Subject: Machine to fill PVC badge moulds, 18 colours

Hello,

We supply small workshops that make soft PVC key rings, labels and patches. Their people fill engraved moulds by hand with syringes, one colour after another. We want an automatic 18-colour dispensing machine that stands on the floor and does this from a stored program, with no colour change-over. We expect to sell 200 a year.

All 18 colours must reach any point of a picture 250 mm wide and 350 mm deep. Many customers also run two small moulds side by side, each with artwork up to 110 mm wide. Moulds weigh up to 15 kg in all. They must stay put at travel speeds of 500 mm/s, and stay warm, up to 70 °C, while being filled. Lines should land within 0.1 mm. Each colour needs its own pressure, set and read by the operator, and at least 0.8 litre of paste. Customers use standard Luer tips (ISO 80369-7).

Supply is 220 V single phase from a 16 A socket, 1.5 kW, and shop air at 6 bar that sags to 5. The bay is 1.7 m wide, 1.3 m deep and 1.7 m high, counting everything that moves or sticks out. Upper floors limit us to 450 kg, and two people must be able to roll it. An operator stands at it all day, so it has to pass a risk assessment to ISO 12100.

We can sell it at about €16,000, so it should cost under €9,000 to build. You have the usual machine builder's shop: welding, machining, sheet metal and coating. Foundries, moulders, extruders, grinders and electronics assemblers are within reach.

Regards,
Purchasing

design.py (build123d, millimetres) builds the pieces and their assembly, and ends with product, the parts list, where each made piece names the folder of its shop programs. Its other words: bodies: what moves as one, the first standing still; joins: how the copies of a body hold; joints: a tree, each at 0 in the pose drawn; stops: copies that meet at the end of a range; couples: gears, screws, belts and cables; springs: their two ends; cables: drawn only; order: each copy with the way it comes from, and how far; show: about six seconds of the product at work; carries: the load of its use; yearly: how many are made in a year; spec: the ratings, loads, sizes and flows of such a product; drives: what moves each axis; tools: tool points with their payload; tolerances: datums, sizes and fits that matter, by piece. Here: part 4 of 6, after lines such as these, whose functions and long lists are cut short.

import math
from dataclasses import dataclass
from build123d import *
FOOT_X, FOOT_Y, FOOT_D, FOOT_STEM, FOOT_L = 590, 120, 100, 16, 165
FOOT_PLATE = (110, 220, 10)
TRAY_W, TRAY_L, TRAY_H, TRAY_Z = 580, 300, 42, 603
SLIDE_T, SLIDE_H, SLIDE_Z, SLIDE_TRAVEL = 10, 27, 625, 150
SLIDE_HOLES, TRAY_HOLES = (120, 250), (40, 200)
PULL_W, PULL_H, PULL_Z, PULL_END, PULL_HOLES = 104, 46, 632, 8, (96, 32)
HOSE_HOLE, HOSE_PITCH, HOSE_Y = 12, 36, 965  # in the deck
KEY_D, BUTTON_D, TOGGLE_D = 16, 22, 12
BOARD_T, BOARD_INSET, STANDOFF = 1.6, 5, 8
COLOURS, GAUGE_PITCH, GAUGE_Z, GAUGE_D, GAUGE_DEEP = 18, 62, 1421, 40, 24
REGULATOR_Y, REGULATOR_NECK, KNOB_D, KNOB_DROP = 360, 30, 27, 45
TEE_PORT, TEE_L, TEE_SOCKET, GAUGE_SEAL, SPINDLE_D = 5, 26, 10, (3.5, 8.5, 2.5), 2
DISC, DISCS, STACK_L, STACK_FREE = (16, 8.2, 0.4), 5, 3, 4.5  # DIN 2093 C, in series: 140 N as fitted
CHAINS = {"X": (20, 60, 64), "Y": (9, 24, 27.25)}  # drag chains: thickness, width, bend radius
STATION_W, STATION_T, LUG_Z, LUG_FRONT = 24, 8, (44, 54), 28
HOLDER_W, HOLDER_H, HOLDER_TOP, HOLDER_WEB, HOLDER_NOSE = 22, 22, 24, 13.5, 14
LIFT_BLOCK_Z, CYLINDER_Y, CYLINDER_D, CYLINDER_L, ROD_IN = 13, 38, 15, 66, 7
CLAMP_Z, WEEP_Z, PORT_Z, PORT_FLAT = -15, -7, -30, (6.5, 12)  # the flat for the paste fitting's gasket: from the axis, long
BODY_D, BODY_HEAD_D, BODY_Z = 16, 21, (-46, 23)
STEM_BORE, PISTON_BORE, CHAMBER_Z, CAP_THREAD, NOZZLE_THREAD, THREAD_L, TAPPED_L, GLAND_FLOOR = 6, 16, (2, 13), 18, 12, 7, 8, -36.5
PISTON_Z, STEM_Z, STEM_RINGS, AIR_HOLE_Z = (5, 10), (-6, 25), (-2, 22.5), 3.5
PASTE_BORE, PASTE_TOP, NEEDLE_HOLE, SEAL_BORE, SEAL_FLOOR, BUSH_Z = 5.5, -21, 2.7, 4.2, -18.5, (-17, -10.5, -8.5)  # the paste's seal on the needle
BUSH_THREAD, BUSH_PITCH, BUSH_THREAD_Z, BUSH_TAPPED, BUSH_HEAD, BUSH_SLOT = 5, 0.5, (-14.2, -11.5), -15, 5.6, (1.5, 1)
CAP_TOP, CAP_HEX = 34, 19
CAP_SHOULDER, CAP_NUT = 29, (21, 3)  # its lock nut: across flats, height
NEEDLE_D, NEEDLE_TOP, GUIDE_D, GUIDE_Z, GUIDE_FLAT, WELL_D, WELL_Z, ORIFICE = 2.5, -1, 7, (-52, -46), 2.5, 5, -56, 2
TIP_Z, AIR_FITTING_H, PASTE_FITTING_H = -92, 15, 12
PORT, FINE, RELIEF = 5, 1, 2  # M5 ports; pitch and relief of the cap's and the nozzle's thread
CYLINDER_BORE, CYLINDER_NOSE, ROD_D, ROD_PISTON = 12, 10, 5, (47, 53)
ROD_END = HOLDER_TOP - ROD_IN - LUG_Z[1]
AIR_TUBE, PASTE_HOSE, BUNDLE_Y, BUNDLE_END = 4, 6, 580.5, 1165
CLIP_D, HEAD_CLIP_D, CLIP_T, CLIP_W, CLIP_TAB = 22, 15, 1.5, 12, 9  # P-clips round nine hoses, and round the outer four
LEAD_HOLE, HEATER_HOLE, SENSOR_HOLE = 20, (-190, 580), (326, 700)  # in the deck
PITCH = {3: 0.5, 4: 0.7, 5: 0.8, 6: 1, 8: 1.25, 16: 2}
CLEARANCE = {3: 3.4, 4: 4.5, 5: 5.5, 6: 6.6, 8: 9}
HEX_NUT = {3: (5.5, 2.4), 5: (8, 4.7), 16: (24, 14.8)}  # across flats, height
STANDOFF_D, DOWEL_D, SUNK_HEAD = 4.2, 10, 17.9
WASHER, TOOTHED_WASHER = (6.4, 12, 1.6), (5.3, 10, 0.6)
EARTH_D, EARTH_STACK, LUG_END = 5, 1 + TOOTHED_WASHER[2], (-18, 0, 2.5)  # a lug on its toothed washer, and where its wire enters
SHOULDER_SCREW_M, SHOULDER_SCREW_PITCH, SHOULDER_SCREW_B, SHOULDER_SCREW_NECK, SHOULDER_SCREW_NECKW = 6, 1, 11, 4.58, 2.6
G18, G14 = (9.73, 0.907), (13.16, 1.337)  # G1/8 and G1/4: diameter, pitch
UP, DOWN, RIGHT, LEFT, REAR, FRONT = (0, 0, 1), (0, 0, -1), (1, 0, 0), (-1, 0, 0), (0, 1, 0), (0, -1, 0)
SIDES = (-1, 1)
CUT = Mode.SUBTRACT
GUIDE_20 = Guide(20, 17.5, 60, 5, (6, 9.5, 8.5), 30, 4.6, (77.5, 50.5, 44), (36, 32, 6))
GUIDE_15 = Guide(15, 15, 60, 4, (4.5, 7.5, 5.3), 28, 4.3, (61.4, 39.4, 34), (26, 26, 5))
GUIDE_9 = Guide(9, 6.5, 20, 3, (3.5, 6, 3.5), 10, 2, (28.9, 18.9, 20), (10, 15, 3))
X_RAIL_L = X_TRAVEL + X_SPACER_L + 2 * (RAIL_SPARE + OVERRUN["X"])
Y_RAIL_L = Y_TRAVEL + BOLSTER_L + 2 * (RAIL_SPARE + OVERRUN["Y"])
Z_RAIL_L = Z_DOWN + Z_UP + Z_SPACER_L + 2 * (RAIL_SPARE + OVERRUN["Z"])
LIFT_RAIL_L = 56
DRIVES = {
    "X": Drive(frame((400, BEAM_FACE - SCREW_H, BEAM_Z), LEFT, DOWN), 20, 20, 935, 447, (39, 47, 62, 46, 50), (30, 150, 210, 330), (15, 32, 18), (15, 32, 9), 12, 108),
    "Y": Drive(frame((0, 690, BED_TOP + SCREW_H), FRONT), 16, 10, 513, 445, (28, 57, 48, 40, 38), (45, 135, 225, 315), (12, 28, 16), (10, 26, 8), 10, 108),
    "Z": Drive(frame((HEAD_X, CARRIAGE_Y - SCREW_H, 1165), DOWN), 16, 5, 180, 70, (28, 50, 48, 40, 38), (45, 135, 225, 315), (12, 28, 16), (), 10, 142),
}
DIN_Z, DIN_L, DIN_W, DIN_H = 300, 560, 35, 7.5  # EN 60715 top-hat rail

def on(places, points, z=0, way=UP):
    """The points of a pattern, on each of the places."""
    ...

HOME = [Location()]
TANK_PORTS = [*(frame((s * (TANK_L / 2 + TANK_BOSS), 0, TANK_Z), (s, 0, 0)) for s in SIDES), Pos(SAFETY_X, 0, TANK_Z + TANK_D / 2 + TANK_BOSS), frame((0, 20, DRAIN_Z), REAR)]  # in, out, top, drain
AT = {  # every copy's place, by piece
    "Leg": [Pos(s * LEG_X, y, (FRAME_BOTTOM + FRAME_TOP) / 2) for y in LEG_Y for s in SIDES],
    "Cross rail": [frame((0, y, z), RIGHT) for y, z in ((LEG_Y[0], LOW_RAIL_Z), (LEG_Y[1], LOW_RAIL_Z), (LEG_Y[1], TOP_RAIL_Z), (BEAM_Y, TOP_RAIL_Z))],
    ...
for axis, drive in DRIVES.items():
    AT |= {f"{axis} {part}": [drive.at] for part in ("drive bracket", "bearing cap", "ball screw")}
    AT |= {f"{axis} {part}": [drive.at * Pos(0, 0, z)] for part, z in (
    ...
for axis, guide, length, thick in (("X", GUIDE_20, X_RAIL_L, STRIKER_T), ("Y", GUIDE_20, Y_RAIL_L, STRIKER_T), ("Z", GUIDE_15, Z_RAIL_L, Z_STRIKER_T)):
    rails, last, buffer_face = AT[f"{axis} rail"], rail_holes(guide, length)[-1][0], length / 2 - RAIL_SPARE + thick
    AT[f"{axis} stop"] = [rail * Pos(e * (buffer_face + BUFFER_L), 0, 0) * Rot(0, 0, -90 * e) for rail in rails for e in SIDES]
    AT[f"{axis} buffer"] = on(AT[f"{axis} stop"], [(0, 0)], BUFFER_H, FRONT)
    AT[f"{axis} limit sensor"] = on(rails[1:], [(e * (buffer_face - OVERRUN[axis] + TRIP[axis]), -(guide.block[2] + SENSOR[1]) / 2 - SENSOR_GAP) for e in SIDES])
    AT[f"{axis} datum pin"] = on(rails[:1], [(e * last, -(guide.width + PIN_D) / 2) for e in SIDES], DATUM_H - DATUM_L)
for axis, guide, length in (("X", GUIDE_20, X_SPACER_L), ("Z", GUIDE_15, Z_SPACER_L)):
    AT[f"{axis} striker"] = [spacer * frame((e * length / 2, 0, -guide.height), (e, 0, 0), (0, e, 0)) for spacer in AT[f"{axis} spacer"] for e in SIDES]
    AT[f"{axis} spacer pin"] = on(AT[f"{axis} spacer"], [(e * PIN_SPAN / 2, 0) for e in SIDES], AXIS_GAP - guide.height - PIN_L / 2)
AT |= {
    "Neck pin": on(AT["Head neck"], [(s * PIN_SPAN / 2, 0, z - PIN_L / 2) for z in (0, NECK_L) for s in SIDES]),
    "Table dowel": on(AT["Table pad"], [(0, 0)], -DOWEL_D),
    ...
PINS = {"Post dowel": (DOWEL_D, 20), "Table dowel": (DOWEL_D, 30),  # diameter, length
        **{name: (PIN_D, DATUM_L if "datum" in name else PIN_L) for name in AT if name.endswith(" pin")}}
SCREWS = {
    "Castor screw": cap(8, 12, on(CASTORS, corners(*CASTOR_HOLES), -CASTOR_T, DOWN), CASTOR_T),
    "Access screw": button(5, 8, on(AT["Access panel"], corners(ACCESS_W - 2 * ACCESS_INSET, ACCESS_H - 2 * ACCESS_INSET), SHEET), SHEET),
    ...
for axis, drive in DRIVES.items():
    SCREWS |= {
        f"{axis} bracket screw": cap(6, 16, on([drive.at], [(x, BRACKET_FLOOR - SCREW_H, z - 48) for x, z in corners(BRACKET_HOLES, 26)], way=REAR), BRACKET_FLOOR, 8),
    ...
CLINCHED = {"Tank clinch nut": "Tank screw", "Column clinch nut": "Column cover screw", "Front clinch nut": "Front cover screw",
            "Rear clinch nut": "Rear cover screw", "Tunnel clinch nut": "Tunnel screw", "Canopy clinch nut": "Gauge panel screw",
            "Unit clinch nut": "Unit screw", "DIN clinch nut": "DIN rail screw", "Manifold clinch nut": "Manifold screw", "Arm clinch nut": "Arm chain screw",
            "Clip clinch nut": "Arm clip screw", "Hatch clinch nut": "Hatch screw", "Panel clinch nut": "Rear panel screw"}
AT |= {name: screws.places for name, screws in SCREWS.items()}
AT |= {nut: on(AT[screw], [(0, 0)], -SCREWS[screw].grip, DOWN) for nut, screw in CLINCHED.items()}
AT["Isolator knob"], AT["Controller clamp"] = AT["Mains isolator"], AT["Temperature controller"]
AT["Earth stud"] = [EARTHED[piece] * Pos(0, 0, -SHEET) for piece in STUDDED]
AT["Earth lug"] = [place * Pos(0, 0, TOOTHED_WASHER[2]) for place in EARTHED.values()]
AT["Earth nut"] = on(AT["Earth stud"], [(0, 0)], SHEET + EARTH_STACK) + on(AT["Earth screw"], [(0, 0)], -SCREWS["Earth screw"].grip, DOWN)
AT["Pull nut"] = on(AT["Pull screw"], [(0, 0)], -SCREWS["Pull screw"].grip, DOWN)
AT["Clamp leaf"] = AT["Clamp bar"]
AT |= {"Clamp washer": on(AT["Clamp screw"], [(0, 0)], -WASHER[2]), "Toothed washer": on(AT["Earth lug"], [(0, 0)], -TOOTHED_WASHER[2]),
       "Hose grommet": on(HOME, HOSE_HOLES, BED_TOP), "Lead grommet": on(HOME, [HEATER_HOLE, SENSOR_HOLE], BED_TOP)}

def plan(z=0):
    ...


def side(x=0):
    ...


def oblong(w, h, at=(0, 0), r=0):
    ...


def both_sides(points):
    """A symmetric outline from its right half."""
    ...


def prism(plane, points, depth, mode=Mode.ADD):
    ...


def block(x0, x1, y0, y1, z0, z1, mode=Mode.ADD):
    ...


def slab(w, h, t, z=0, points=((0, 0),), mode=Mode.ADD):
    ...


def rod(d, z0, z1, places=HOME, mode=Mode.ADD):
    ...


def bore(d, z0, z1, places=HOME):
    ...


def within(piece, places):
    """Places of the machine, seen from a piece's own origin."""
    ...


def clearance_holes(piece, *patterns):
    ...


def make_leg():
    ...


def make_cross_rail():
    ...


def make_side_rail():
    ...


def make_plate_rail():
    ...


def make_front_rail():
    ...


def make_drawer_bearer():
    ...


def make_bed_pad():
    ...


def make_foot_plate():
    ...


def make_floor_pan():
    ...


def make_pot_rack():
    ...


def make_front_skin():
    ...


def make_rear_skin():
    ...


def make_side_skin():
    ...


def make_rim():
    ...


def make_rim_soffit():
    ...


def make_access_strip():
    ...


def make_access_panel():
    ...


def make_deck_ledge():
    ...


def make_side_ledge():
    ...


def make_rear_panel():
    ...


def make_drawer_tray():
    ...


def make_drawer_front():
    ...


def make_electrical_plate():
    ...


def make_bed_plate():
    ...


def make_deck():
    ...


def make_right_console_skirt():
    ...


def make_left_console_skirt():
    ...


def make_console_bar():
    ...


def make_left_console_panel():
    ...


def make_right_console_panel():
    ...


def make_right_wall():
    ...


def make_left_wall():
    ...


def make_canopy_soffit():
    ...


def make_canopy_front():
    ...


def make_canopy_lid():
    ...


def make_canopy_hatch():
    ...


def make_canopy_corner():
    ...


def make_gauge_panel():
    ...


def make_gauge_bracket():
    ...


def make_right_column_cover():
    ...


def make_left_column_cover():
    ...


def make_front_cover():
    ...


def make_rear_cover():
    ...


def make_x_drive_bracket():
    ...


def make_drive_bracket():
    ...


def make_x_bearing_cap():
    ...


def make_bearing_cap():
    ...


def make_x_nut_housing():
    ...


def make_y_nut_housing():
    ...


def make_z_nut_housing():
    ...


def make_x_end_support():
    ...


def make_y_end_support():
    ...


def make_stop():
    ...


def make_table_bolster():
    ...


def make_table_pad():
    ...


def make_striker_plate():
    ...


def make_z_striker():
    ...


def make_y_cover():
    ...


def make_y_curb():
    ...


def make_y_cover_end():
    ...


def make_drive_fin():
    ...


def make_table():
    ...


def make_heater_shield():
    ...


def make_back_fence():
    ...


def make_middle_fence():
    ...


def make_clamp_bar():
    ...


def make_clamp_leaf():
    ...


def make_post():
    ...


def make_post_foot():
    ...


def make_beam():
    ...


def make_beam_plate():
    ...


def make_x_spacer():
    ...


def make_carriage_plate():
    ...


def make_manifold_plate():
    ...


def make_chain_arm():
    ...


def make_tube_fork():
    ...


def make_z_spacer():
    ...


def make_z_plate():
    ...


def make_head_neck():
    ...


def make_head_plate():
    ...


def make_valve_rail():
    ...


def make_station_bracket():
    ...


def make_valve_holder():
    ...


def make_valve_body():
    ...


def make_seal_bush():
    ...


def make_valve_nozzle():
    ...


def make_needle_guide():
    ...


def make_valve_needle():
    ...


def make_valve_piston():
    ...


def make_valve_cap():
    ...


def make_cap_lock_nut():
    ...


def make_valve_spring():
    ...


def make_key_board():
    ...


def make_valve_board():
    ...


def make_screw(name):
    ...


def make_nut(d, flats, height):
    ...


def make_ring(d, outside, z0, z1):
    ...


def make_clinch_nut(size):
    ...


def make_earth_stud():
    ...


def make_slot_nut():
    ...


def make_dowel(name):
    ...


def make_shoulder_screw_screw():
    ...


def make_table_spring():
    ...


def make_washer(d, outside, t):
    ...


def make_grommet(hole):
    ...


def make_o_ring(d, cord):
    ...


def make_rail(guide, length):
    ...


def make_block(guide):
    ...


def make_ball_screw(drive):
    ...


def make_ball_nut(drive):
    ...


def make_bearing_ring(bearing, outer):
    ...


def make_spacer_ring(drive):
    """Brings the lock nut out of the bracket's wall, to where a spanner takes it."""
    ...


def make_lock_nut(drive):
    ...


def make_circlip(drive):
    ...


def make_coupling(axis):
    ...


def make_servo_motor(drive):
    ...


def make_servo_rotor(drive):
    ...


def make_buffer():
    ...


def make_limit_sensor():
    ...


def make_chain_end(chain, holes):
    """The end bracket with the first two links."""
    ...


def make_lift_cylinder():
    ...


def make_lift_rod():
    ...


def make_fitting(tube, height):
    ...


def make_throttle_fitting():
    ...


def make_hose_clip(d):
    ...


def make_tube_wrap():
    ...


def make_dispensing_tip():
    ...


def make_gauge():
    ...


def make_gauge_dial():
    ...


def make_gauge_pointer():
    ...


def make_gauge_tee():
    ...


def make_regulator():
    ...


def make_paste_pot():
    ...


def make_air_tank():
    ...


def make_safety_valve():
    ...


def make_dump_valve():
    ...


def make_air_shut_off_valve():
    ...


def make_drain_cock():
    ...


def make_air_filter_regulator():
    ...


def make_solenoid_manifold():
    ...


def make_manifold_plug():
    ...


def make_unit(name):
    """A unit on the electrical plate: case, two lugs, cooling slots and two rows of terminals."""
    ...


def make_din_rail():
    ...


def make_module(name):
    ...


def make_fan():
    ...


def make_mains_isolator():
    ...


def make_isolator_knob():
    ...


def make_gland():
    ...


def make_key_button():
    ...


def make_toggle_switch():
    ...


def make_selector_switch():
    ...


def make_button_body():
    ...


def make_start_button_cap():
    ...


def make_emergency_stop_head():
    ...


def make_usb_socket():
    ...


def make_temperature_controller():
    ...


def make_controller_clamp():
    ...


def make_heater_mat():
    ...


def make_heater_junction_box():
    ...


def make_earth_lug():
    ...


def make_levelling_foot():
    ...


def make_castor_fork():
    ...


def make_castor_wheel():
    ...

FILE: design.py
def make_slide_cabinet_rail():
    h, end = SLIDE_H / 2, TRAY_L - 3
    with BuildPart() as rail:
        prism(side(), both_sides([(h, 0), (h, 9), (h - 3, 9), (h - 3, 8), (h - 1, 6), (h - 3, 4), (h - 3, 1)]), end)
        block(end, end + 1, -h, h, 0, SLIDE_T - 1)  # stops it shut
        block(end - SLIDE_TRAVEL - 9, end - SLIDE_TRAVEL - 5, 5, 8, 1, 6)  # stops it open
        bore(CLEARANCE[4], 0, 1, on(HOME, [(x, 0) for x in SLIDE_HOLES]))
    return rail.part


def make_slide_drawer_rail():
    h, end = SLIDE_H / 2 - 0.1, TRAY_L - 3
    collars = on(HOME, [(x, 0) for x in TRAY_HOLES])
    with BuildPart() as rail:
        prism(side(), both_sides([(h - 4, SLIDE_T - 1), (h - 4, 4), (h - 3, 4), (h - 1, 6), (h - 3, 8), (h - 3, SLIDE_T)]), end)
        block(end - 5, end, 5, 8, 4, SLIDE_T)
        rod(6, SLIDE_T - 3, SLIDE_T, collars)
        bore(4, 0, SLIDE_T, collars)
        bore(9, 0, SLIDE_T, on(HOME, [(x, 0) for x in SLIDE_HOLES]))
    return rail.part


def make_drawer_pull():
    with BuildPart() as pull:
        prism(plan(), oblong(PULL_W, PULL_H, r=3), 2)
        slab(PULL_W - 16, PULL_H - 8, 14, -14)
        slab(PULL_W - 20, PULL_H - 12, 14.5, -12.5, mode=CUT)
        slab(PULL_W - 20, 12, 2, 0, [(0, PULL_H / 2 - 12)])  # the lip that the fingers hook behind
        slab(0.6, PULL_H, 0.5, 1.5, [(s * (PULL_W / 2 - PULL_END), 0) for s in SIDES], CUT)  # seams of its end caps
        clearance_holes("Drawer pull", "Pull screw")
    return pull.part


def placed(name, part):
    return [place * part for place in AT[name]]


if __name__ == "__main__":
    assembly = Compound(children=[
        *placed("Leg", make_leg()),  # Leg
        *placed("Cross rail", make_cross_rail()),  # Cross rail
        *placed("Side rail", make_side_rail()),  # Side rail
        *placed("Plate rail", make_plate_rail()),  # Plate rail
        *placed("Front rail", make_front_rail()),  # Front rail
        *placed("Drawer bearer", make_drawer_bearer()),  # Drawer bearer
        *placed("Bed pad", make_bed_pad()),  # Bed pad
        *placed("Foot plate", make_foot_plate()),  # Foot plate
        *placed("Floor pan", make_floor_pan()),  # Floor pan
        *placed("Pot rack", make_pot_rack()),  # Pot rack
        *placed("Front skin", make_front_skin()),  # Front skin
        *placed("Rear skin", make_rear_skin()),  # Rear skin
        *placed("Side skin", make_side_skin()),  # Side skin
        *placed("Rim", make_rim()),  # Rim
        *placed("Rim soffit", make_rim_soffit()),  # Rim soffit
        *placed("Access strip", make_access_strip()),  # Access strip
        *placed("Deck ledge", make_deck_ledge()),  # Deck ledge
        *placed("Side ledge", make_side_ledge()),  # Side ledge
        *placed("Access panel", make_access_panel()),  # Access panel
        *placed("Rear panel", make_rear_panel()),  # Rear panel
        *placed("Levelling foot", make_levelling_foot()),  # Levelling foot
        *placed("Foot nut", make_nut(FOOT_STEM, *HEX_NUT[FOOT_STEM])),  # Foot nut
        *placed("Castor fork", make_castor_fork()),  # Castor fork
        *placed("Castor wheel", make_castor_wheel()),  # Castor wheel
        *placed("Slide cabinet rail", make_slide_cabinet_rail()),  # Slide cabinet rail
        *placed("Slide drawer rail", make_slide_drawer_rail()),  # Slide drawer rail
        *placed("Drawer tray", make_drawer_tray()),  # Drawer tray
        *placed("Drawer front", make_drawer_front()),  # Drawer front
        *placed("Drawer pull", make_drawer_pull()),  # Drawer pull
        *placed("Electrical plate", make_electrical_plate()),  # Electrical plate
        *placed("Servo drive", make_unit("Servo drive")),  # Servo drive
        *placed("Motion controller", make_unit("Motion controller")),  # Motion controller
        *placed("Power supply", make_unit("Power supply")),  # Power supply
        *placed("Mains filter", make_unit("Mains filter")),  # Mains filter
        *placed("Heater relay", make_unit("Heater relay")),  # Heater relay
        *placed("DIN rail", make_din_rail()),  # DIN rail
        *placed("Circuit breaker", make_module("Circuit breaker")),  # Circuit breaker
        *placed("Contactor", make_module("Contactor")),  # Contactor
        *placed("Safety relay", make_module("Safety relay")),  # Safety relay
        *placed("Terminal row", make_module("Terminal row")),  # Terminal row
        *placed("Heater breaker", make_module("Heater breaker")),  # Heater breaker
        *placed("Fan", make_fan()),  # Fan
        *placed("Mains isolator", make_mains_isolator()),  # Mains isolator
        *placed("Mains gland", make_gland()),  # Mains gland
        *placed("Air gland", make_gland()),  # Air gland
        *placed("Air filter regulator", make_air_filter_regulator()),  # Air filter regulator
        *placed("Air tank", make_air_tank()),  # Air tank
        *placed("Air shut-off valve", make_air_shut_off_valve()),  # Air shut-off valve
        *placed("Dump valve", make_dump_valve()),  # Dump valve
        *placed("Safety valve", make_safety_valve()),  # Safety valve
        *placed("Drain cock", make_drain_cock()),  # Drain cock
        *placed("Paste pot", make_paste_pot()),  # Paste pot
        *placed("Bed plate", make_bed_plate()),  # Bed plate
        *placed("Deck", make_deck()),  # Deck
        *placed("Left console skirt", make_left_console_skirt()),  # Left console skirt
        *placed("Right console skirt", make_right_console_skirt()),  # Right console skirt
        *placed("Console bar", make_console_bar()),  # Console bar
        *placed("Left console panel", make_left_console_panel()),  # Left console panel
        *placed("Right console panel", make_right_console_panel()),  # Right console panel
        *placed("Key button", make_key_button()),  # Key button
        *placed("Toggle switch", make_toggle_switch()),  # Toggle switch
        *placed("Selector switch", make_selector_switch()),  # Selector switch
        *placed("Start button", make_button_body()),  # Start button
        *placed("Start button cap", make_start_button_cap()),  # Start button cap
        *placed("Emergency stop", make_button_body()),  # Emergency stop
        *placed("Emergency stop head", make_emergency_stop_head()),  # Emergency stop head
        *placed("Temperature controller", make_temperature_controller()),  # Temperature controller
        *placed("USB socket", make_usb_socket()),  # USB socket
        *placed("Key board", make_key_board()),  # Key board
        *placed("Y rail", make_rail(GUIDE_20, Y_RAIL_L)),  # Y rail
        *placed("Y block", make_block(GUIDE_20)),  # Y block
        *placed("Table bolster", make_table_bolster()),  # Table bolster
        *placed("Table pad", make_table_pad()),  # Table pad
        *placed("Table spring", make_table_spring()),  # Table spring
        *placed("Striker plate", make_striker_plate()),  # Striker plate
        *placed("Y cover", make_y_cover()),  # Y cover
        *placed("Y cover end", make_y_cover_end()),  # Y cover end
        *placed("Y curb", make_y_curb()),  # Y curb
        *placed("Drive fin", make_drive_fin()),  # Drive fin
        *placed("Table", make_table()),  # Table
        *placed("Heater mat", make_heater_mat()),  # Heater mat
        *placed("Heater shield", make_heater_shield()),  # Heater shield
        *placed("Heater junction box", make_heater_junction_box()),  # Heater junction box
        *placed("Back fence", make_back_fence()),  # Back fence
        *placed("Middle fence", make_middle_fence()),  # Middle fence
        *placed("Clamp bar", make_clamp_bar()),  # Clamp bar
        *placed("Y chain end", make_chain_end(CHAINS["Y"], 6)),  # Y chain end
        *placed("Post foot", make_post_foot()),  # Post foot
        *placed("Post", make_post()),  # Post
        *placed("Beam", make_beam()),  # Beam
        *placed("Beam plate", make_beam_plate()),  # Beam plate
        *placed("X rail", make_rail(GUIDE_20, X_RAIL_L)),  # X rail
        *placed("X block", make_block(GUIDE_20)),  # X block
        *placed("X spacer", make_x_spacer()),  # X spacer
        *placed("X striker", make_striker_plate()),  # X striker
        *placed("Carriage plate", make_carriage_plate()),  # Carriage plate
        *placed("Z rail", make_rail(GUIDE_15, Z_RAIL_L)),  # Z rail
        *placed("Z block", make_block(GUIDE_15)),  # Z block
        *placed("Z spacer", make_z_spacer()),  # Z spacer
        *placed("Z striker", make_z_striker()),  # Z striker
        *placed("Z plate", make_z_plate()),  # Z plate
        *placed("Head neck", make_head_neck()),  # Head neck
        *placed("Head plate", make_head_plate()),  # Head plate
        *placed("Valve rail", make_valve_rail()),  # Valve rail
        *placed("Manifold plate", make_manifold_plate()),  # Manifold plate
        *placed("Chain arm", make_chain_arm()),  # Chain arm
        *placed("X chain end", make_chain_end(CHAINS["X"], 22)),  # X chain end
        *placed("Tube fork", make_tube_fork()),  # Tube fork
        *placed("Tube wrap", make_tube_wrap()),  # Tube wrap
        *placed("Head clip", make_hose_clip(HEAD_CLIP_D)),  # Head clip
        *placed("Z clip", make_hose_clip(CLIP_D)),  # Z clip
        *placed("Arm clip", make_hose_clip(CLIP_D)),  # Arm clip
        *placed("Beam clip", make_hose_clip(CLIP_D)),  # Beam clip
        *placed("Solenoid manifold", make_solenoid_manifold()),  # Solenoid manifold
        *placed("Manifold plug", make_manifold_plug()),  # Manifold plug
        *placed("Valve board", make_valve_board()),  # Valve board
        *placed("Slot nut", make_slot_nut()),  # Slot nut
        *placed("Lift rail", make_rail(GUIDE_9, LIFT_RAIL_L)),  # Lift rail
        *placed("Lift block", make_block(GUIDE_9)),  # Lift block
        *placed("Lift cylinder", make_lift_cylinder()),  # Lift cylinder
        *placed("Lift rod", make_lift_rod()),  # Lift rod
        *placed("Rod nut", make_nut(ROD_D, *HEX_NUT[ROD_D])),  # Rod nut
        *placed("Cylinder fitting", make_throttle_fitting()),  # Cylinder fitting
        *placed("Station bracket", make_station_bracket()),  # Station bracket
        *placed("Valve holder", make_valve_holder()),  # Valve holder
        *placed("Valve body", make_valve_body()),  # Valve body
        *placed("Seal bush", make_seal_bush()),  # Seal bush
        *placed("Valve nozzle", make_valve_nozzle()),  # Valve nozzle
        *placed("Needle guide", make_needle_guide()),  # Needle guide
        *placed("Valve needle", make_valve_needle()),  # Valve needle
        *placed("Valve piston", make_valve_piston()),  # Valve piston
        *placed("Valve cap", make_valve_cap()),  # Valve cap
        *placed("Cap lock nut", make_cap_lock_nut()),  # Cap lock nut
        *placed("Dispensing tip", make_dispensing_tip()),  # Dispensing tip
        *placed("Valve spring", make_valve_spring()),  # Valve spring
        *placed("Stem ring", make_o_ring(4, 1)),  # Stem ring
        *placed("Needle ring", make_o_ring(NEEDLE_D, 1)),  # Needle ring
        *placed("Piston ring", make_o_ring(13, 1.5)),  # Piston ring
        *placed("Nozzle ring", make_o_ring(8, 1.5)),  # Nozzle ring
        *placed("Air fitting", make_fitting(AIR_TUBE, AIR_FITTING_H)),  # Air fitting
        *placed("Paste fitting", make_fitting(PASTE_HOSE, PASTE_FITTING_H)),  # Paste fitting
        *placed("Left wall", make_left_wall()),  # Left wall
        *placed("Right wall", make_right_wall()),  # Right wall
        *placed("Canopy soffit", make_canopy_soffit()),  # Canopy soffit
        *placed("Canopy front", make_canopy_front()),  # Canopy front
        *placed("Canopy lid", make_canopy_lid()),  # Canopy lid
        *placed("Canopy hatch", make_canopy_hatch()),  # Canopy hatch
        *placed("Canopy corner", make_canopy_corner()),  # Canopy corner
        *placed("Left column cover", make_left_column_cover()),  # Left column cover
        *placed("Right column cover", make_right_column_cover()),  # Right column cover
        *placed("Front cover", make_front_cover()),  # Front cover
        *placed("Rear cover", make_rear_cover()),  # Rear cover
        *placed("Regulator", make_regulator()),  # Regulator
        *placed("Regulator nut", make_ring(REGULATOR_NECK, 39, 0, 7)),  # Regulator nut
        *placed("Gauge panel", make_gauge_panel()),  # Gauge panel
        *placed("Gauge", make_gauge()),  # Gauge
        *placed("Gauge dial", make_gauge_dial()),  # Gauge dial
        *placed("Gauge pointer", make_gauge_pointer()),  # Gauge pointer
        *placed("Gauge bracket", make_gauge_bracket()),  # Gauge bracket
        *placed("Gauge tee", make_gauge_tee()),  # Gauge tee
        *placed("Gauge seal", make_washer(*GAUGE_SEAL)),  # Gauge seal
        *placed("X drive bracket", make_x_drive_bracket()),  # X drive bracket
        *placed("X bearing cap", make_x_bearing_cap()),  # X bearing cap
        *placed("X ball screw", make_ball_screw(DRIVES["X"])),  # X ball screw
        *placed("X bearing outer", make_bearing_ring(DRIVES["X"].bearing, True)),  # X bearing outer
        *placed("X bearing inner", make_bearing_ring(DRIVES["X"].bearing, False)),  # X bearing inner
        *placed("X spacer ring", make_spacer_ring(DRIVES["X"])),  # X spacer ring
        *placed("X lock nut", make_lock_nut(DRIVES["X"])),  # X lock nut
        *placed("X coupling", make_coupling("X")),  # X coupling
        *placed("X servo motor", make_servo_motor(DRIVES["X"])),  # X servo motor
        *placed("X servo rotor", make_servo_rotor(DRIVES["X"])),  # X servo rotor
        *placed("X ball nut", make_ball_nut(DRIVES["X"])),  # X ball nut
        *placed("X nut housing", make_x_nut_housing()),  # X nut housing
        *placed("X end support", make_x_end_support()),  # X end support
        *placed("X end bearing outer", make_bearing_ring(DRIVES["X"].end_bearing, True)),  # X end bearing outer
        *placed("X end bearing inner", make_bearing_ring(DRIVES["X"].end_bearing, False)),  # X end bearing inner
        *placed("X circlip", make_circlip(DRIVES["X"])),  # X circlip
        *placed("Y drive bracket", make_drive_bracket()),  # Y drive bracket
        *placed("Y bearing cap", make_bearing_cap()),  # Y bearing cap
        *placed("Y ball screw", make_ball_screw(DRIVES["Y"])),  # Y ball screw
        *placed("Y bearing outer", make_bearing_ring(DRIVES["Y"].bearing, True)),  # Y bearing outer
        *placed("Y bearing inner", make_bearing_ring(DRIVES["Y"].bearing, False)),  # Y bearing inner
        *placed("Y spacer ring", make_spacer_ring(DRIVES["Y"])),  # Y spacer ring
        *placed("Y lock nut", make_lock_nut(DRIVES["Y"])),  # Y lock nut
        *placed("Y coupling", make_coupling("Y")),  # Y coupling
        *placed("Y servo motor", make_servo_motor(DRIVES["Y"])),  # Y servo motor
        *placed("Y servo rotor", make_servo_rotor(DRIVES["Y"])),  # Y servo rotor
        *placed("Y ball nut", make_ball_nut(DRIVES["Y"])),  # Y ball nut
        *placed("Y nut housing", make_y_nut_housing()),  # Y nut housing
        *placed("Y end support", make_y_end_support()),  # Y end support
        *placed("Y end bearing outer", make_bearing_ring(DRIVES["Y"].end_bearing, True)),  # Y end bearing outer
        *placed("Y end bearing inner", make_bearing_ring(DRIVES["Y"].end_bearing, False)),  # Y end bearing inner
        *placed("Y circlip", make_circlip(DRIVES["Y"])),  # Y circlip
        *placed("Z drive bracket", make_drive_bracket()),  # Z drive bracket
        *placed("Z bearing cap", make_bearing_cap()),  # Z bearing cap
        *placed("Z ball screw", make_ball_screw(DRIVES["Z"])),  # Z ball screw
        *placed("Z bearing outer", make_bearing_ring(DRIVES["Z"].bearing, True)),  # Z bearing outer
        *placed("Z bearing inner", make_bearing_ring(DRIVES["Z"].bearing, False)),  # Z bearing inner
        *placed("Z spacer ring", make_spacer_ring(DRIVES["Z"])),  # Z spacer ring
        *placed("Z lock nut", make_lock_nut(DRIVES["Z"])),  # Z lock nut
        *placed("Z coupling", make_coupling("Z")),  # Z coupling
        *placed("Z servo motor", make_servo_motor(DRIVES["Z"])),  # Z servo motor
        *placed("Z servo rotor", make_servo_rotor(DRIVES["Z"])),  # Z servo rotor
        *placed("Z ball nut", make_ball_nut(DRIVES["Z"])),  # Z ball nut
        *placed("Z nut housing", make_z_nut_housing()),  # Z nut housing
        *placed("X stop", make_stop()),  # X stop
        *placed("X buffer", make_buffer()),  # X buffer
        *placed("Y stop", make_stop()),  # Y stop
        *placed("Y buffer", make_buffer()),  # Y buffer
        *placed("Z stop", make_stop()),  # Z stop
        *placed("Z buffer", make_buffer()),  # Z buffer
        *placed("X limit sensor", make_limit_sensor()),  # X limit sensor
        *placed("Y limit sensor", make_limit_sensor()),  # Y limit sensor
        *placed("Z limit sensor", make_limit_sensor()),  # Z limit sensor
        *placed("Post dowel", make_dowel("Post dowel")),  # Post dowel
        *placed("Table dowel", make_dowel("Table dowel")),  # Table dowel
        *placed("X datum pin", make_dowel("X datum pin")),  # X datum pin
        *placed("Y datum pin", make_dowel("Y datum pin")),  # Y datum pin
        *placed("Z datum pin", make_dowel("Z datum pin")),  # Z datum pin
        *placed("X drive pin", make_dowel("X drive pin")),  # X drive pin
        *placed("Y drive pin", make_dowel("Y drive pin")),  # Y drive pin
        *placed("Z drive pin", make_dowel("Z drive pin")),  # Z drive pin
        *placed("X spacer pin", make_dowel("X spacer pin")),  # X spacer pin
        *placed("Z spacer pin", make_dowel("Z spacer pin")),  # Z spacer pin
        *placed("Neck pin", make_dowel("Neck pin")),  # Neck pin
        *placed("Key nut", make_nut(KEY_D, 19, 3)),  # Key nut
        *placed("Toggle nut", make_nut(TOGGLE_D, 15, 3)),  # Toggle nut
        *placed("Button ring", make_ring(BUTTON_D, 29, 0, 6)),  # Button ring
        *placed("Gland nut", make_nut(20, 26, 5)),  # Gland nut
        *placed("Key board standoff", make_ring(3, STANDOFF_D, 0, STANDOFF)),  # Key board standoff
        *placed("Valve board standoff", make_ring(3, STANDOFF_D, 0, STANDOFF)),  # Valve board standoff
        *placed("Castor screw", make_screw("Castor screw")),  # Castor screw
        *placed("Access screw", make_screw("Access screw")),  # Access screw
        *placed("Rear panel screw", make_screw("Rear panel screw")),  # Rear panel screw
        *placed("Slide screw", make_screw("Slide screw")),  # Slide screw
        *placed("Tray screw", make_screw("Tray screw")),  # Tray screw
        *placed("Pull screw", make_screw("Pull screw")),  # Pull screw
        *placed("Plate screw", make_screw("Plate screw")),  # Plate screw
        *placed("Plate foot screw", make_screw("Plate foot screw")),  # Plate foot screw
        *placed("Unit screw", make_screw("Unit screw")),  # Unit screw
        *placed("DIN rail screw", make_screw("DIN rail screw")),  # DIN rail screw
        *placed("Earth screw", make_screw("Earth screw")),  # Earth screw
        *placed("Table earth screw", make_screw("Table earth screw")),  # Table earth screw
        *placed("Fan screw", make_screw("Fan screw")),  # Fan screw
        *placed("Isolator screw", make_screw("Isolator screw")),  # Isolator screw
        *placed("Filter screw", make_screw("Filter screw")),  # Filter screw
        *placed("Shut-off screw", make_screw("Shut-off screw")),  # Shut-off screw
        *placed("Tank screw", make_screw("Tank screw")),  # Tank screw
        *placed("Bed screw", make_screw("Bed screw")),  # Bed screw
        *placed("Deck screw", make_screw("Deck screw")),  # Deck screw
        *placed("Hood screw", make_screw("Hood screw")),  # Hood screw
        *placed("Console screw", make_screw("Console screw")),  # Console screw
        *placed("Key board screw", make_screw("Key board screw")),  # Key board screw
        *placed("Valve board screw", make_screw("Valve board screw")),  # Valve board screw
        *placed("Y rail screw", make_screw("Y rail screw")),  # Y rail screw
        *placed("X rail screw", make_screw("X rail screw")),  # X rail screw
        *placed("Z rail screw", make_screw("Z rail screw")),  # Z rail screw
        *placed("Lift rail screw", make_screw("Lift rail screw")),  # Lift rail screw
        *placed("Striker screw", make_screw("Striker screw")),  # Striker screw
        *placed("X striker screw", make_screw("X striker screw")),  # X striker screw
        *placed("Z striker screw", make_screw("Z striker screw")),  # Z striker screw
        *placed("Bolster screw", make_screw("Bolster screw")),  # Bolster screw
        *placed("Fin screw", make_screw("Fin screw")),  # Fin screw
        *placed("Table screw", make_shoulder_screw_screw()),  # Table screw
        *placed("Carriage screw", make_screw("Carriage screw")),  # Carriage screw
        *placed("Z plate screw", make_screw("Z plate screw")),  # Z plate screw
        *placed("X housing screw", make_screw("X housing screw")),  # X housing screw
        *placed("Y housing screw", make_screw("Y housing screw")),  # Y housing screw
        *placed("Z housing screw", make_screw("Z housing screw")),  # Z housing screw
        *placed("Y cover screw", make_screw("Y cover screw")),  # Y cover screw
        *placed("Shield screw", make_screw("Shield screw")),  # Shield screw
        *placed("Junction screw", make_screw("Junction screw")),  # Junction screw
        *placed("Fence screw", make_screw("Fence screw")),  # Fence screw
        *placed("Clamp screw", make_screw("Clamp screw")),  # Clamp screw
        *placed("Leaf screw", make_screw("Leaf screw")),  # Leaf screw
        *placed("Y chain screw", make_screw("Y chain screw")),  # Y chain screw
        *placed("Table chain screw", make_screw("Table chain screw")),  # Table chain screw
        *placed("X chain screw", make_screw("X chain screw")),  # X chain screw
        *placed("Arm chain screw", make_screw("Arm chain screw")),  # Arm chain screw
        *placed("Post screw", make_screw("Post screw")),  # Post screw
        *placed("Head clip screw", make_screw("Head clip screw")),  # Head clip screw
        *placed("Z clip screw", make_screw("Z clip screw")),  # Z clip screw
        *placed("Arm clip screw", make_screw("Arm clip screw")),  # Arm clip screw
        *placed("Beam clip screw", make_screw("Beam clip screw")),  # Beam clip screw
        *placed("Neck screw", make_screw("Neck screw")),  # Neck screw
        *placed("Valve rail screw", make_screw("Valve rail screw")),  # Valve rail screw
        *placed("Manifold plate screw", make_screw("Manifold plate screw")),  # Manifold plate screw
        *placed("Manifold screw", make_screw("Manifold screw")),  # Manifold screw
        *placed("Fork screw", make_screw("Fork screw")),  # Fork screw
        *placed("Station screw", make_screw("Station screw")),  # Station screw
        *placed("Holder screw", make_screw("Holder screw")),  # Holder screw
        *placed("Valve clamp screw", make_screw("Valve clamp screw")),  # Valve clamp screw
        *placed("Column cover screw", make_screw("Column cover screw")),  # Column cover screw
        *placed("Front cover screw", make_screw("Front cover screw")),  # Front cover screw
        *placed("Rear cover screw", make_screw("Rear cover screw")),  # Rear cover screw
        *placed("Tunnel screw", make_screw("Tunnel screw")),  # Tunnel screw
        *placed("Gauge panel screw", make_screw("Gauge panel screw")),  # Gauge panel screw
        *placed("Hatch screw", make_screw("Hatch screw")),  # Hatch screw
        *placed("X bracket screw", make_screw("X bracket screw")),  # X bracket screw
        *placed("X cap screw", make_screw("X cap screw")),  # X cap screw
        *placed("X motor screw", make_screw("X motor screw")),  # X motor screw
        *placed("X flange screw", make_screw("X flange screw")),  # X flange screw
        *placed("X coupling screw", make_screw("X coupling screw")),  # X coupling screw
        *placed("X sensor screw", make_screw("X sensor screw")),  # X sensor screw
        *placed("X stop screw", make_screw("X stop screw")),  # X stop screw
        *placed("X support screw", make_screw("X support screw")),  # X support screw
        *placed("Y bracket screw", make_screw("Y bracket screw")),  # Y bracket screw
        *placed("Y cap screw", make_screw("Y cap screw")),  # Y cap screw
        *placed("Y motor screw", make_screw("Y motor screw")),  # Y motor screw
        *placed("Y flange screw", make_screw("Y flange screw")),  # Y flange screw
        *placed("Y coupling screw", make_screw("Y coupling screw")),  # Y coupling screw
        *placed("Y sensor screw", make_screw("Y sensor screw")),  # Y sensor screw
        *placed("Y stop screw", make_screw("Y stop screw")),  # Y stop screw
        *placed("Y support screw", make_screw("Y support screw")),  # Y support screw
        *placed("Z bracket screw", make_screw("Z bracket screw")),  # Z bracket screw
        *placed("Z cap screw", make_screw("Z cap screw")),  # Z cap screw
        *placed("Z motor screw", make_screw("Z motor screw")),  # Z motor screw
        *placed("Z flange screw", make_screw("Z flange screw")),  # Z flange screw
        *placed("Z coupling screw", make_screw("Z coupling screw")),  # Z coupling screw
        *placed("Z sensor screw", make_screw("Z sensor screw")),  # Z sensor screw
        *placed("Z stop screw", make_screw("Z stop screw")),  # Z stop screw
        *placed("Tank clinch nut", make_clinch_nut(5)),  # Tank clinch nut
        *placed("Column clinch nut", make_clinch_nut(4)),  # Column clinch nut
        *placed("Front clinch nut", make_clinch_nut(5)),  # Front clinch nut
        *placed("Rear clinch nut", make_clinch_nut(4)),  # Rear clinch nut
        *placed("Tunnel clinch nut", make_clinch_nut(4)),  # Tunnel clinch nut
        *placed("Canopy clinch nut", make_clinch_nut(4)),  # Canopy clinch nut
        *placed("Unit clinch nut", make_clinch_nut(4)),  # Unit clinch nut
        *placed("DIN clinch nut", make_clinch_nut(4)),  # DIN clinch nut
        *placed("Manifold clinch nut", make_clinch_nut(4)),  # Manifold clinch nut
        *placed("Arm clinch nut", make_clinch_nut(4)),  # Arm clinch nut
        *placed("Clip clinch nut", make_clinch_nut(5)),  # Clip clinch nut
        *placed("Hatch clinch nut", make_clinch_nut(4)),  # Hatch clinch nut
        *placed("Panel clinch nut", make_clinch_nut(5)),  # Panel clinch nut
        *placed("Isolator knob", make_isolator_knob()),  # Isolator knob
        *placed("Controller clamp", make_controller_clamp()),  # Controller clamp
        *placed("Earth stud", make_earth_stud()),  # Earth stud
        *placed("Earth lug", make_earth_lug()),  # Earth lug
        *placed("Earth nut", make_nut(EARTH_D, *HEX_NUT[EARTH_D])),  # Earth nut
        *placed("Pull nut", make_nut(3, *HEX_NUT[3])),  # Pull nut
        *placed("Clamp leaf", make_clamp_leaf()),  # Clamp leaf
        *placed("Clamp washer", make_washer(*WASHER)),  # Clamp washer
        *placed("Toothed washer", make_washer(*TOOTHED_WASHER)),  # Toothed washer
        *placed("Hose grommet", make_grommet(HOSE_HOLE)),  # Hose grommet
        *placed("Lead grommet", make_grommet(LEAD_HOLE)),  # Lead grommet
    ])


# ---------------------------------------------------------------- pieces
def names(piece, which=slice(None)):
    return [f"{piece}-{k + 1}" for k in range(len(AT[piece]))][which]


def every(*pieces):
    return [copy for piece in pieces for copy in names(piece)]


def share(piece, k, among):
    """The copies of a piece that belong to the k-th of so many like units."""
    each = len(AT[piece]) // among
    return names(piece, slice(k * each, (k + 1) * each))


def xyz(vector):
    return [round(v, 3) + 0.0 for v in vector]


def spot(place, x=0, y=0, z=0):
    return xyz((place * Pos(x, y, z)).position)


def aim(place, way=UP):
    return xyz((place * Pos(*way)).position - place.position)


def thread(male, d, pitch, start, end):
    """From and to a point, or a height on the z axis."""
    start, end = (list(p) if isinstance(p, (tuple, list)) else [0, 0, p] for p in (start, end))
    return {"male": male, "d": d, "pitch": pitch, "from": start, "to": end}


def tapped(piece, pattern, depth):
    """The threads of a bought unit that its screws go into."""
    screws = SCREWS[pattern]
    places = within(piece, screws.places[:len(screws.places) // len(AT[piece])])
    return [thread(False, screws.size, PITCH[screws.size], spot(p, z=-screws.grip), spot(p, z=-screws.grip - depth)) for p in places]


def made(material, finish, *pieces, folder=None, **more):
    return {piece: {"folder": folder or piece.lower().replace(" ", "_"), "material": material, "finish": finish, **more} for piece in pieces}


def bought(name, material, finish, grams, *threads):
    return {"bought": name, "material": material, "finish": finish, "grams": grams, **({"threads": list(threads)} if threads else {})}


DARK, LIGHT, BLUE = "#1e2423 paint", "#c6c6c3 paint", "#5cb8d6 paint"
S235, DC01, DX51D, ALU = "mild steel S235", "steel DC01", "galvanised steel DX51D", "aluminium 6061-T6"
CYLINDER = "pen air cylinder 12 x 25, spring return, 45 N at 5 bar"
GAUGE = "panel pressure gauge 40, 0 to 10 bar, G1/8"
CASTOR = "swivel castor, square plate 76, nylon wheel 75 x 32, 150 kg"
SLIDE = "drawer slide on balls, 27 high, 298 long, stops at 150 travel, 12 kg"
STOP = "emergency stop button 22 mm, twist release, 2 NC, 24 V"
START = "industrial push button 22 mm, momentary, 1 NO, lit 24 V"
CONTROLLER = "panel temperature controller 48 x 48, 24 V 5 W, output for SSR"
ISOLATOR = "rotary isolator switch, 2 poles, 230 V 20 A"

pieces = {
    **made(S235, DARK, "Leg", "Cross rail", "Side rail", "Plate rail", "Front rail", "Drawer bearer", "Bed pad", "Access strip",
           "Deck ledge", "Side ledge", "Post", "Post foot", "Beam", "Beam plate", "Bed plate"),

    **made(S235, DARK, "Foot plate", threads=[thread(False, FOOT_STEM, PITCH[FOOT_STEM], -FOOT_PLATE[2] / 2, FOOT_PLATE[2] / 2)]),
    **made(DC01, DARK, "Floor pan", "Pot rack", "Front skin", "Rear skin", "Side skin", "Rim", "Rim soffit", "Access panel", "Rear panel"),
    **made(DC01, BLUE, "Drawer tray", "Drawer front", "Gauge panel"),
    **made(DC01, LIGHT, "Deck", "Left console skirt", "Right console skirt", "Left console panel", "Right console panel", "Y cover", "Y cover end", "Y curb", "Left wall", "Right wall",
           "Canopy soffit", "Canopy front", "Canopy lid", "Canopy hatch", "Left column cover", "Right column cover", "Front cover", "Rear cover"),
    **made(S235, LIGHT, "Console bar", "Canopy corner"),
    **made(DX51D, "zinc steel", "Electrical plate", "Manifold plate", "Chain arm", "Tube fork", "Gauge bracket"),
    **made(ALU, "black anodised aluminium", "X drive bracket", "X bearing cap", "X nut housing", "Y nut housing", "Z nut housing", "X end support", "Y end support",
           "Table bolster", "Station bracket"),
    **made(S235, "black paint", "Striker plate", "X striker", folder="striker_plate"),
    **made(S235, "black paint", "Z striker"),
    **made(S235, "zinc steel", "Drive fin"),
    **made(ALU, "black anodised aluminium", "Y drive bracket", "Z drive bracket", folder="drive_bracket"),
    **made(ALU, "black anodised aluminium", "Y bearing cap", "Z bearing cap", folder="bearing_cap"),
    **made(ALU, "black anodised aluminium", "X stop", "Y stop", "Z stop", folder="stop"),
    **made(ALU, "#3c3d38 anodised aluminium", "Table", "Back fence", "Middle fence", "Head plate", "Head neck", "Valve rail", "Z plate", "Carriage plate"),
    **made(ALU, "aluminium", "Clamp bar", "X spacer", "Z spacer"),
    **made(ALU, "aluminium", "Valve holder", threads=[thread(False, ROD_D, PITCH[ROD_D], (0, CYLINDER_Y, HOLDER_TOP), (0, CYLINDER_Y, HOLDER_TOP - ROD_IN - 2))]),
    **made("phenolic laminate", "brown plastic", "Heater shield", "Table pad"),
    **made("spring steel", "blackened steel", "Clamp leaf"),
    **made(ALU, "aluminium", "Valve body", threads=[thread(False, NOZZLE_THREAD, FINE, BODY_Z[0], BODY_Z[0] + TAPPED_L), thread(False, CAP_THREAD, FINE, BODY_Z[1], BODY_Z[1] - TAPPED_L),
                                                    thread(False, PORT, PITCH[PORT], (0, PORT_FLAT[0], PORT_Z), (0, PASTE_BORE / 2, PORT_Z)), thread(False, BUSH_THREAD, BUSH_PITCH, BUSH_Z[1], BUSH_TAPPED)]),
    **made(ALU, "aluminium", "Valve cap", threads=[thread(True, CAP_THREAD, FINE, BODY_Z[1] - THREAD_L, CAP_SHOULDER - RELIEF), thread(False, PORT, PITCH[PORT], CAP_TOP, STEM_Z[1] + 2)]),
    **made(ALU, "aluminium", "Cap lock nut", threads=[thread(False, CAP_THREAD, FINE, 0, CAP_NUT[1])]),
    **made("stainless steel 303", "stainless steel", "Valve nozzle", threads=[thread(True, NOZZLE_THREAD, FINE, BODY_Z[0] + RELIEF, BODY_Z[0] + THREAD_L)]),
    **made("stainless steel 420", "ground steel", "Valve needle"),
    **made("brass C360", "brass", "Needle guide", "Valve piston"),
    **made("brass C360", "brass", "Seal bush", threads=[thread(True, BUSH_THREAD, BUSH_PITCH, *BUSH_THREAD_Z)]),
    **made("stainless steel 304", "stainless steel", "Valve spring"),
    **made("FR4", "green", "Key board", "Valve board"),
    # The screws of rails, drives, drawer, table, carriage and head go in with medium thread lock, save those that are set by hand; it isn't listed
    **{name: {"bought": f"{s.standard} M{s.size}x{s.length}"} for name, s in SCREWS.items()},
    **{nut: {"bought": f"CLINCH M{SCREWS[screw].size}"} for nut, screw in CLINCHED.items()},
    "Foot nut": {"bought": "ISO4032 M16"}, "Rod nut": {"bought": "ISO4032 M5"}, "Earth nut": {"bought": "ISO4032 M5"}, "Pull nut": {"bought": "ISO4032 M3"},
    "Earth stud": {"bought": "STUD M5x10", "finish": LIGHT},  # its flush head is coated with the sheet; thread and seat are masked
    "Manifold plug": bought("push-in blanking plug 8 mm, 10 bar", "PBT", "black plastic", 2),
    **{name: {"bought": f"ISO2338 {d}x{length}"} for name, (d, length) in PINS.items()},
    "Clamp washer": {"bought": "ISO7089 M6"},
    "Table screw": bought("shoulder screw 8 x 16, M6, ISO 7379, 12.9", "alloy steel 12.9", "blackened steel", 13.5,
                          thread(True, SHOULDER_SCREW_M, SHOULDER_SCREW_PITCH, -SHOULDER_SCREW_NECKW, -SHOULDER_SCREW_B)),
    "Table spring": bought(f"disc spring DIN 2093 C, 16 x 8.2 x 0.4, stack of {DISCS} in series, {STACK_FREE} free", "spring steel", "blackened steel", 2.3),
    "Gauge seal": bought("flat sealing washer 3.5 x 8.5 x 2.5", "rubber NBR", "black rubber", 0.15),
    "Head clip": bought(f"cushioned P-clip {HEAD_CLIP_D}, M5", "steel", "zinc steel", 7),
    **dict.fromkeys(("Z clip", "Arm clip", "Beam clip"), bought(f"cushioned P-clip {CLIP_D}, M5", "steel", "zinc steel", 10)),
    "Tube wrap": {**bought("spiral wrap band for a bundle of 25", "PE", "white plastic", 2), "flexible": True},
    "Toothed washer": bought("toothed lock washer for an M5 earth screw", "spring steel", "zinc steel", 0.25),
    "Hose grommet": bought("open grommet, hole 12, bore 7", "rubber NBR", "black rubber", 0.5), "Lead grommet": bought("open grommet, hole 20, bore 15", "rubber NBR", "black rubber", 1),
    "Key board standoff": {"bought": "STANDOFF M3x8"}, "Valve board standoff": {"bought": "STANDOFF M3x8"},
    "Needle ring": {"bought": "ORING 2.5x1", "material": "rubber FKM"},
    "Stem ring": {"bought": "ORING 4x1", "material": "rubber FKM"},
    "Piston ring": {"bought": "ORING 13x1.5", "material": "rubber NBR"},
    "Nozzle ring": {"bought": "ORING 8x1.5", "material": "rubber FKM"},
    "Levelling foot": bought("levelling foot M16 x 130, steel base 100, 800 kg", "steel", "chrome", 620, thread(True, FOOT_STEM, PITCH[FOOT_STEM], 34, FOOT_L)),
    "Castor fork": bought(CASTOR, "steel", "zinc steel", 330), "Castor wheel": bought(CASTOR, "PA6", "#d8d4bc plastic", 130),
    "Slide cabinet rail": bought(SLIDE, "steel", "zinc steel", 89),
    "Slide drawer rail": bought(SLIDE, "steel", "zinc steel", 67, *tapped("Slide drawer rail", "Tray screw", 3)),
    "Drawer pull": bought("recessed drawer pull 104 x 46", "aluminium", "aluminium", 40),
    "Lift cylinder": bought(CYLINDER, "stainless steel", "stainless steel", 38, thread(True, CYLINDER_NOSE, FINE, LUG_Z[0] - LUG_Z[1], 0), thread(False, PORT, PITCH[PORT], CYLINDER_L, CYLINDER_L - 5)),
    "Lift rod": bought(CYLINDER, "stainless steel", "chrome", 15, thread(True, ROD_D, PITCH[ROD_D], ROD_END, ROD_END + 12)),
    "Slot nut": bought("slot nut M4, 9.5 x 4 x 14", "steel", "zinc steel", 4, thread(False, 4, PITCH[4], 0, 4)),
    "Air fitting": bought("slim one-touch air fitting M5 for 4 mm tube, 10 bar", "brass", "nickel", 4, thread(True, PORT, PITCH[PORT], 0, -4)),
    "Cylinder fitting": bought("one-touch throttle fitting M5 for 4 mm tube, lockable, acts both ways, 10 bar", "brass", "nickel", 6, thread(True, PORT, PITCH[PORT], 0, -4)),
    "Paste fitting": bought("push-in fitting M5, 6 mm hose, FKM seal, 10 bar", "stainless steel", "stainless steel", 5, thread(True, PORT, PITCH[PORT], 0, -4)),
    "Dispensing tip": bought("Luer dispensing tip, 18 gauge", "PP", "#e4e6e2 plastic", 0.5),
    "Gauge": bought(GAUGE, "steel", "chrome", 55, thread(True, *G18, -GAUGE_DEEP - 11, -GAUGE_DEEP - 1)),
    "Gauge dial": bought(GAUGE, "aluminium", "white paint", 3), "Gauge pointer": bought(GAUGE, "aluminium", "black paint", 0.1),
    "Gauge tee": bought("push-in branch tee, female G1/8, two 4 mm tubes", "brass", "nickel", 16, thread(False, *G18, 0, TEE_SOCKET)),
    "Regulator": bought("miniature air regulator 0 to 5 bar, through supply, back-flow check, locking knob", "PA6", "black plastic", 120, thread(True, REGULATOR_NECK, 1.5, -10, 0)),
    "Regulator nut": bought("panel ring M30 x 1.5", "PA6", "black plastic", 3, thread(False, REGULATOR_NECK, 1.5, 0, 7)),
    "Paste pot": bought("pressure pot 1 L, 6 bar, with dip tube, relief valve and venting 3-way cock", "aluminium", "aluminium", 580),
    "Air tank": bought("air tank 8 L, 10 bar, with drain elbow and low-air switch", "steel", "blue paint", 4300, *(thread(False, *G14, spot(port), spot(port, z=-11)) for port in TANK_PORTS[1:3])),
    "Safety valve": bought("safety valve G1/4, sealed at 6 bar", "brass", "brass", 50, thread(True, *G14, 0, -9)),
    "Dump valve": bought("solenoid dump valve 3/2 G1/4, 24 V 3 W, exhausts when off, with silencer", "aluminium", "grey paint", 190, thread(True, *G14, 0, -9)),
    "Air shut-off valve": bought("lockable hand shut-off valve 3/2, exhausting, 8 mm tube, 10 bar", "aluminium", "red paint", 180, *tapped("Air shut-off valve", "Shut-off screw", 8)),
    "Drain cock": bought("bulkhead drain cock M20 x 1.5, 8 mm tube, 10 bar", "brass", "nickel", 85, thread(True, 20, 1.5, 0, -9)),
    "Air filter regulator": bought("air filter regulator, 8 mm tube, 10 bar", "aluminium", "grey paint", 260, *tapped("Air filter regulator", "Filter screw", 8)),
    "Solenoid manifold": bought("manifold of 18 solenoid valves 3/2, 10 mm, 24 V 1 W each", "aluminium", "grey plastic", 640),
    "Servo drive": bought("AC servo drive 220 V 400 W, 2.8 A, 8.5 A peak, safe torque off, dynamic brake, brake output", "ABS", "dark grey plastic", 900),
    "Motion controller": bought("three-axis dispensing controller 24 V 8 W, two RS-485 ports", "steel", "black paint", 700),
    "Power supply": bought("switch-mode power supply with lugs, 220 V to 24 V 200 W, 8.8 A", "aluminium", "aluminium", 660),
    "Mains filter": bought("mains filter 250 V 20 A", "steel", "zinc steel", 260),
    "Heater relay": bought("heater relay, solid state, with lugs, 230 V 10 A, 24 V input", "PBT", "black plastic", 90),
    "DIN rail": bought(f"top-hat rail 35 x 7.5, {DIN_L} long", "steel", "zinc steel", 200),
    "Circuit breaker": bought("circuit breaker, 2 poles, C16, 230 V", "PA6", "white plastic", 220),
    "Heater breaker": bought("residual current circuit breaker with overcurrent trip, 2 poles, C4, 30 mA, 230 V", "PA6", "white plastic", 220),
    "Contactor": bought("contactor 25 A, 3 poles, mirror contact, coil 24 V 3 W", "PA6", "grey plastic", 400),
    "Safety relay": bought("two-channel safety relay 24 V 2 W, monitored reset, instant and delayed contacts", "PA6", "yellow plastic", 300),
    "Terminal row": bought("row of 24 rail terminals 2.5 mm2, 24 A, six of them for earth and four with a 2 A fuse", "PA6", "grey plastic", 200),
    "Earth lug": bought("ring terminal M5, 2.5 mm2, for protective earth", "copper", "tin", 2),
    "Fan": bought("axial fan 120 x 120 x 25, 24 V 4 W, 135 m3/h", "PBT", "black plastic", 160, *tapped("Fan", "Fan screw", 10)),
    "Mains isolator": bought(ISOLATOR, "PA6", "grey plastic", 130, *tapped("Mains isolator", "Isolator screw", 8)),
    "Isolator knob": bought(ISOLATOR, "PA6", "red plastic", 15),
    **dict.fromkeys(("Mains gland", "Air gland"), bought("cable gland M20 x 1.5", "PA6", "black plastic", 10, thread(True, 20, 1.5, 0, -9))),
    "Gland nut": bought("panel nut M20 x 1.5", "PA6", "black plastic", 2, thread(False, 20, 1.5, 0, 5)),
    "Key button": bought("flush stainless key switch 16 mm, momentary, 24 V 3 A", "stainless steel", "stainless steel", 14, thread(True, KEY_D, 1, -15, 0)),
    "Key nut": bought("panel nut M16 x 1", "brass", "nickel", 3, thread(False, KEY_D, 1, 0, 3)),
    "Toggle switch": bought("toggle switch 12 mm, on-off, 24 V 3 A", "brass", "chrome", 24, thread(True, TOGGLE_D, 1, -10, 0)),
    "Toggle nut": bought("panel nut M12 x 1", "brass", "nickel", 2, thread(False, TOGGLE_D, 1, 0, 3)),
    "Selector switch": bought("rotary mode switch with dial plate, 22 mm, three positions, 24 V", "PA6", "black plastic", 45, thread(True, BUTTON_D, 1.5, -13, 0)),
    "Start button": bought(START, "zinc", "chrome", 45, thread(True, BUTTON_D, 1.5, -13, 0)), "Start button cap": bought(START, "PC", "#2fa84f plastic", 3),
    "Emergency stop": bought(STOP, "zinc", "chrome", 50, thread(True, BUTTON_D, 1.5, -13, 0)), "Emergency stop head": bought(STOP, "PA6", "#b5281e plastic", 14),
    "USB socket": bought("panel USB-A socket 22 mm", "PA6", "dark grey plastic", 16, thread(True, BUTTON_D, 1.5, -13, 0)),
    "Button ring": bought("panel ring M22 x 1.5", "PA6", "grey plastic", 3, thread(False, BUTTON_D, 1.5, 0, 6)),
    "Temperature controller": bought(CONTROLLER, "ABS", "black plastic", 115), "Controller clamp": bought(CONTROLLER, "ABS", "grey plastic", 6),
    "Heater mat": bought("mica heating mat 220 V 300 W, sleeved leads 0.75 mm2", "mica", "grey paint", 180),
    "Heater junction box": bought("heater junction box with thermocouple and 90 C thermal cut-out", "aluminium", "aluminium", 35),
    **{f"{axis} chain end": bought(f"cable drag chain {t} x {w}, with end brackets", "PA6", "black plastic", round(t * w / 60)) for axis, (t, w, _) in CHAINS.items()},
}
pieces["Front cover screw"]["finish"] = "blackened steel"
pieces["Striker screw"]["finish"] = pieces["Clamp screw"]["finish"] = pieces["Valve clamp screw"]["finish"] = "zinc steel"
for axis, guide, length, pattern, rating, grams in (("X", GUIDE_20, X_RAIL_L, "Carriage screw", 17.8, (2.21, 300)), ("Y", GUIDE_20, Y_RAIL_L, "Bolster screw", 17.8, (2.21, 300)),
                                                    ("Z", GUIDE_15, Z_RAIL_L, "Z plate screw", 11.4, (1.45, 180)), ("Lift", GUIDE_9, LIFT_RAIL_L, "Holder screw", 1.86, (0.38, 16))):
    sold_as = f"profile rail and carriage {'miniature ' * (guide is GUIDE_9)}{guide.width}, standard, {length:.0f} long, {rating} kN"
    pieces[f"{axis} rail"] = bought(sold_as, "bearing steel", "ground steel", round(grams[0] * length))
    pieces[f"{axis} block"] = bought(sold_as, "bearing steel", "ground steel", grams[1], *tapped(f"{axis} block", pattern, guide.holes[2]))
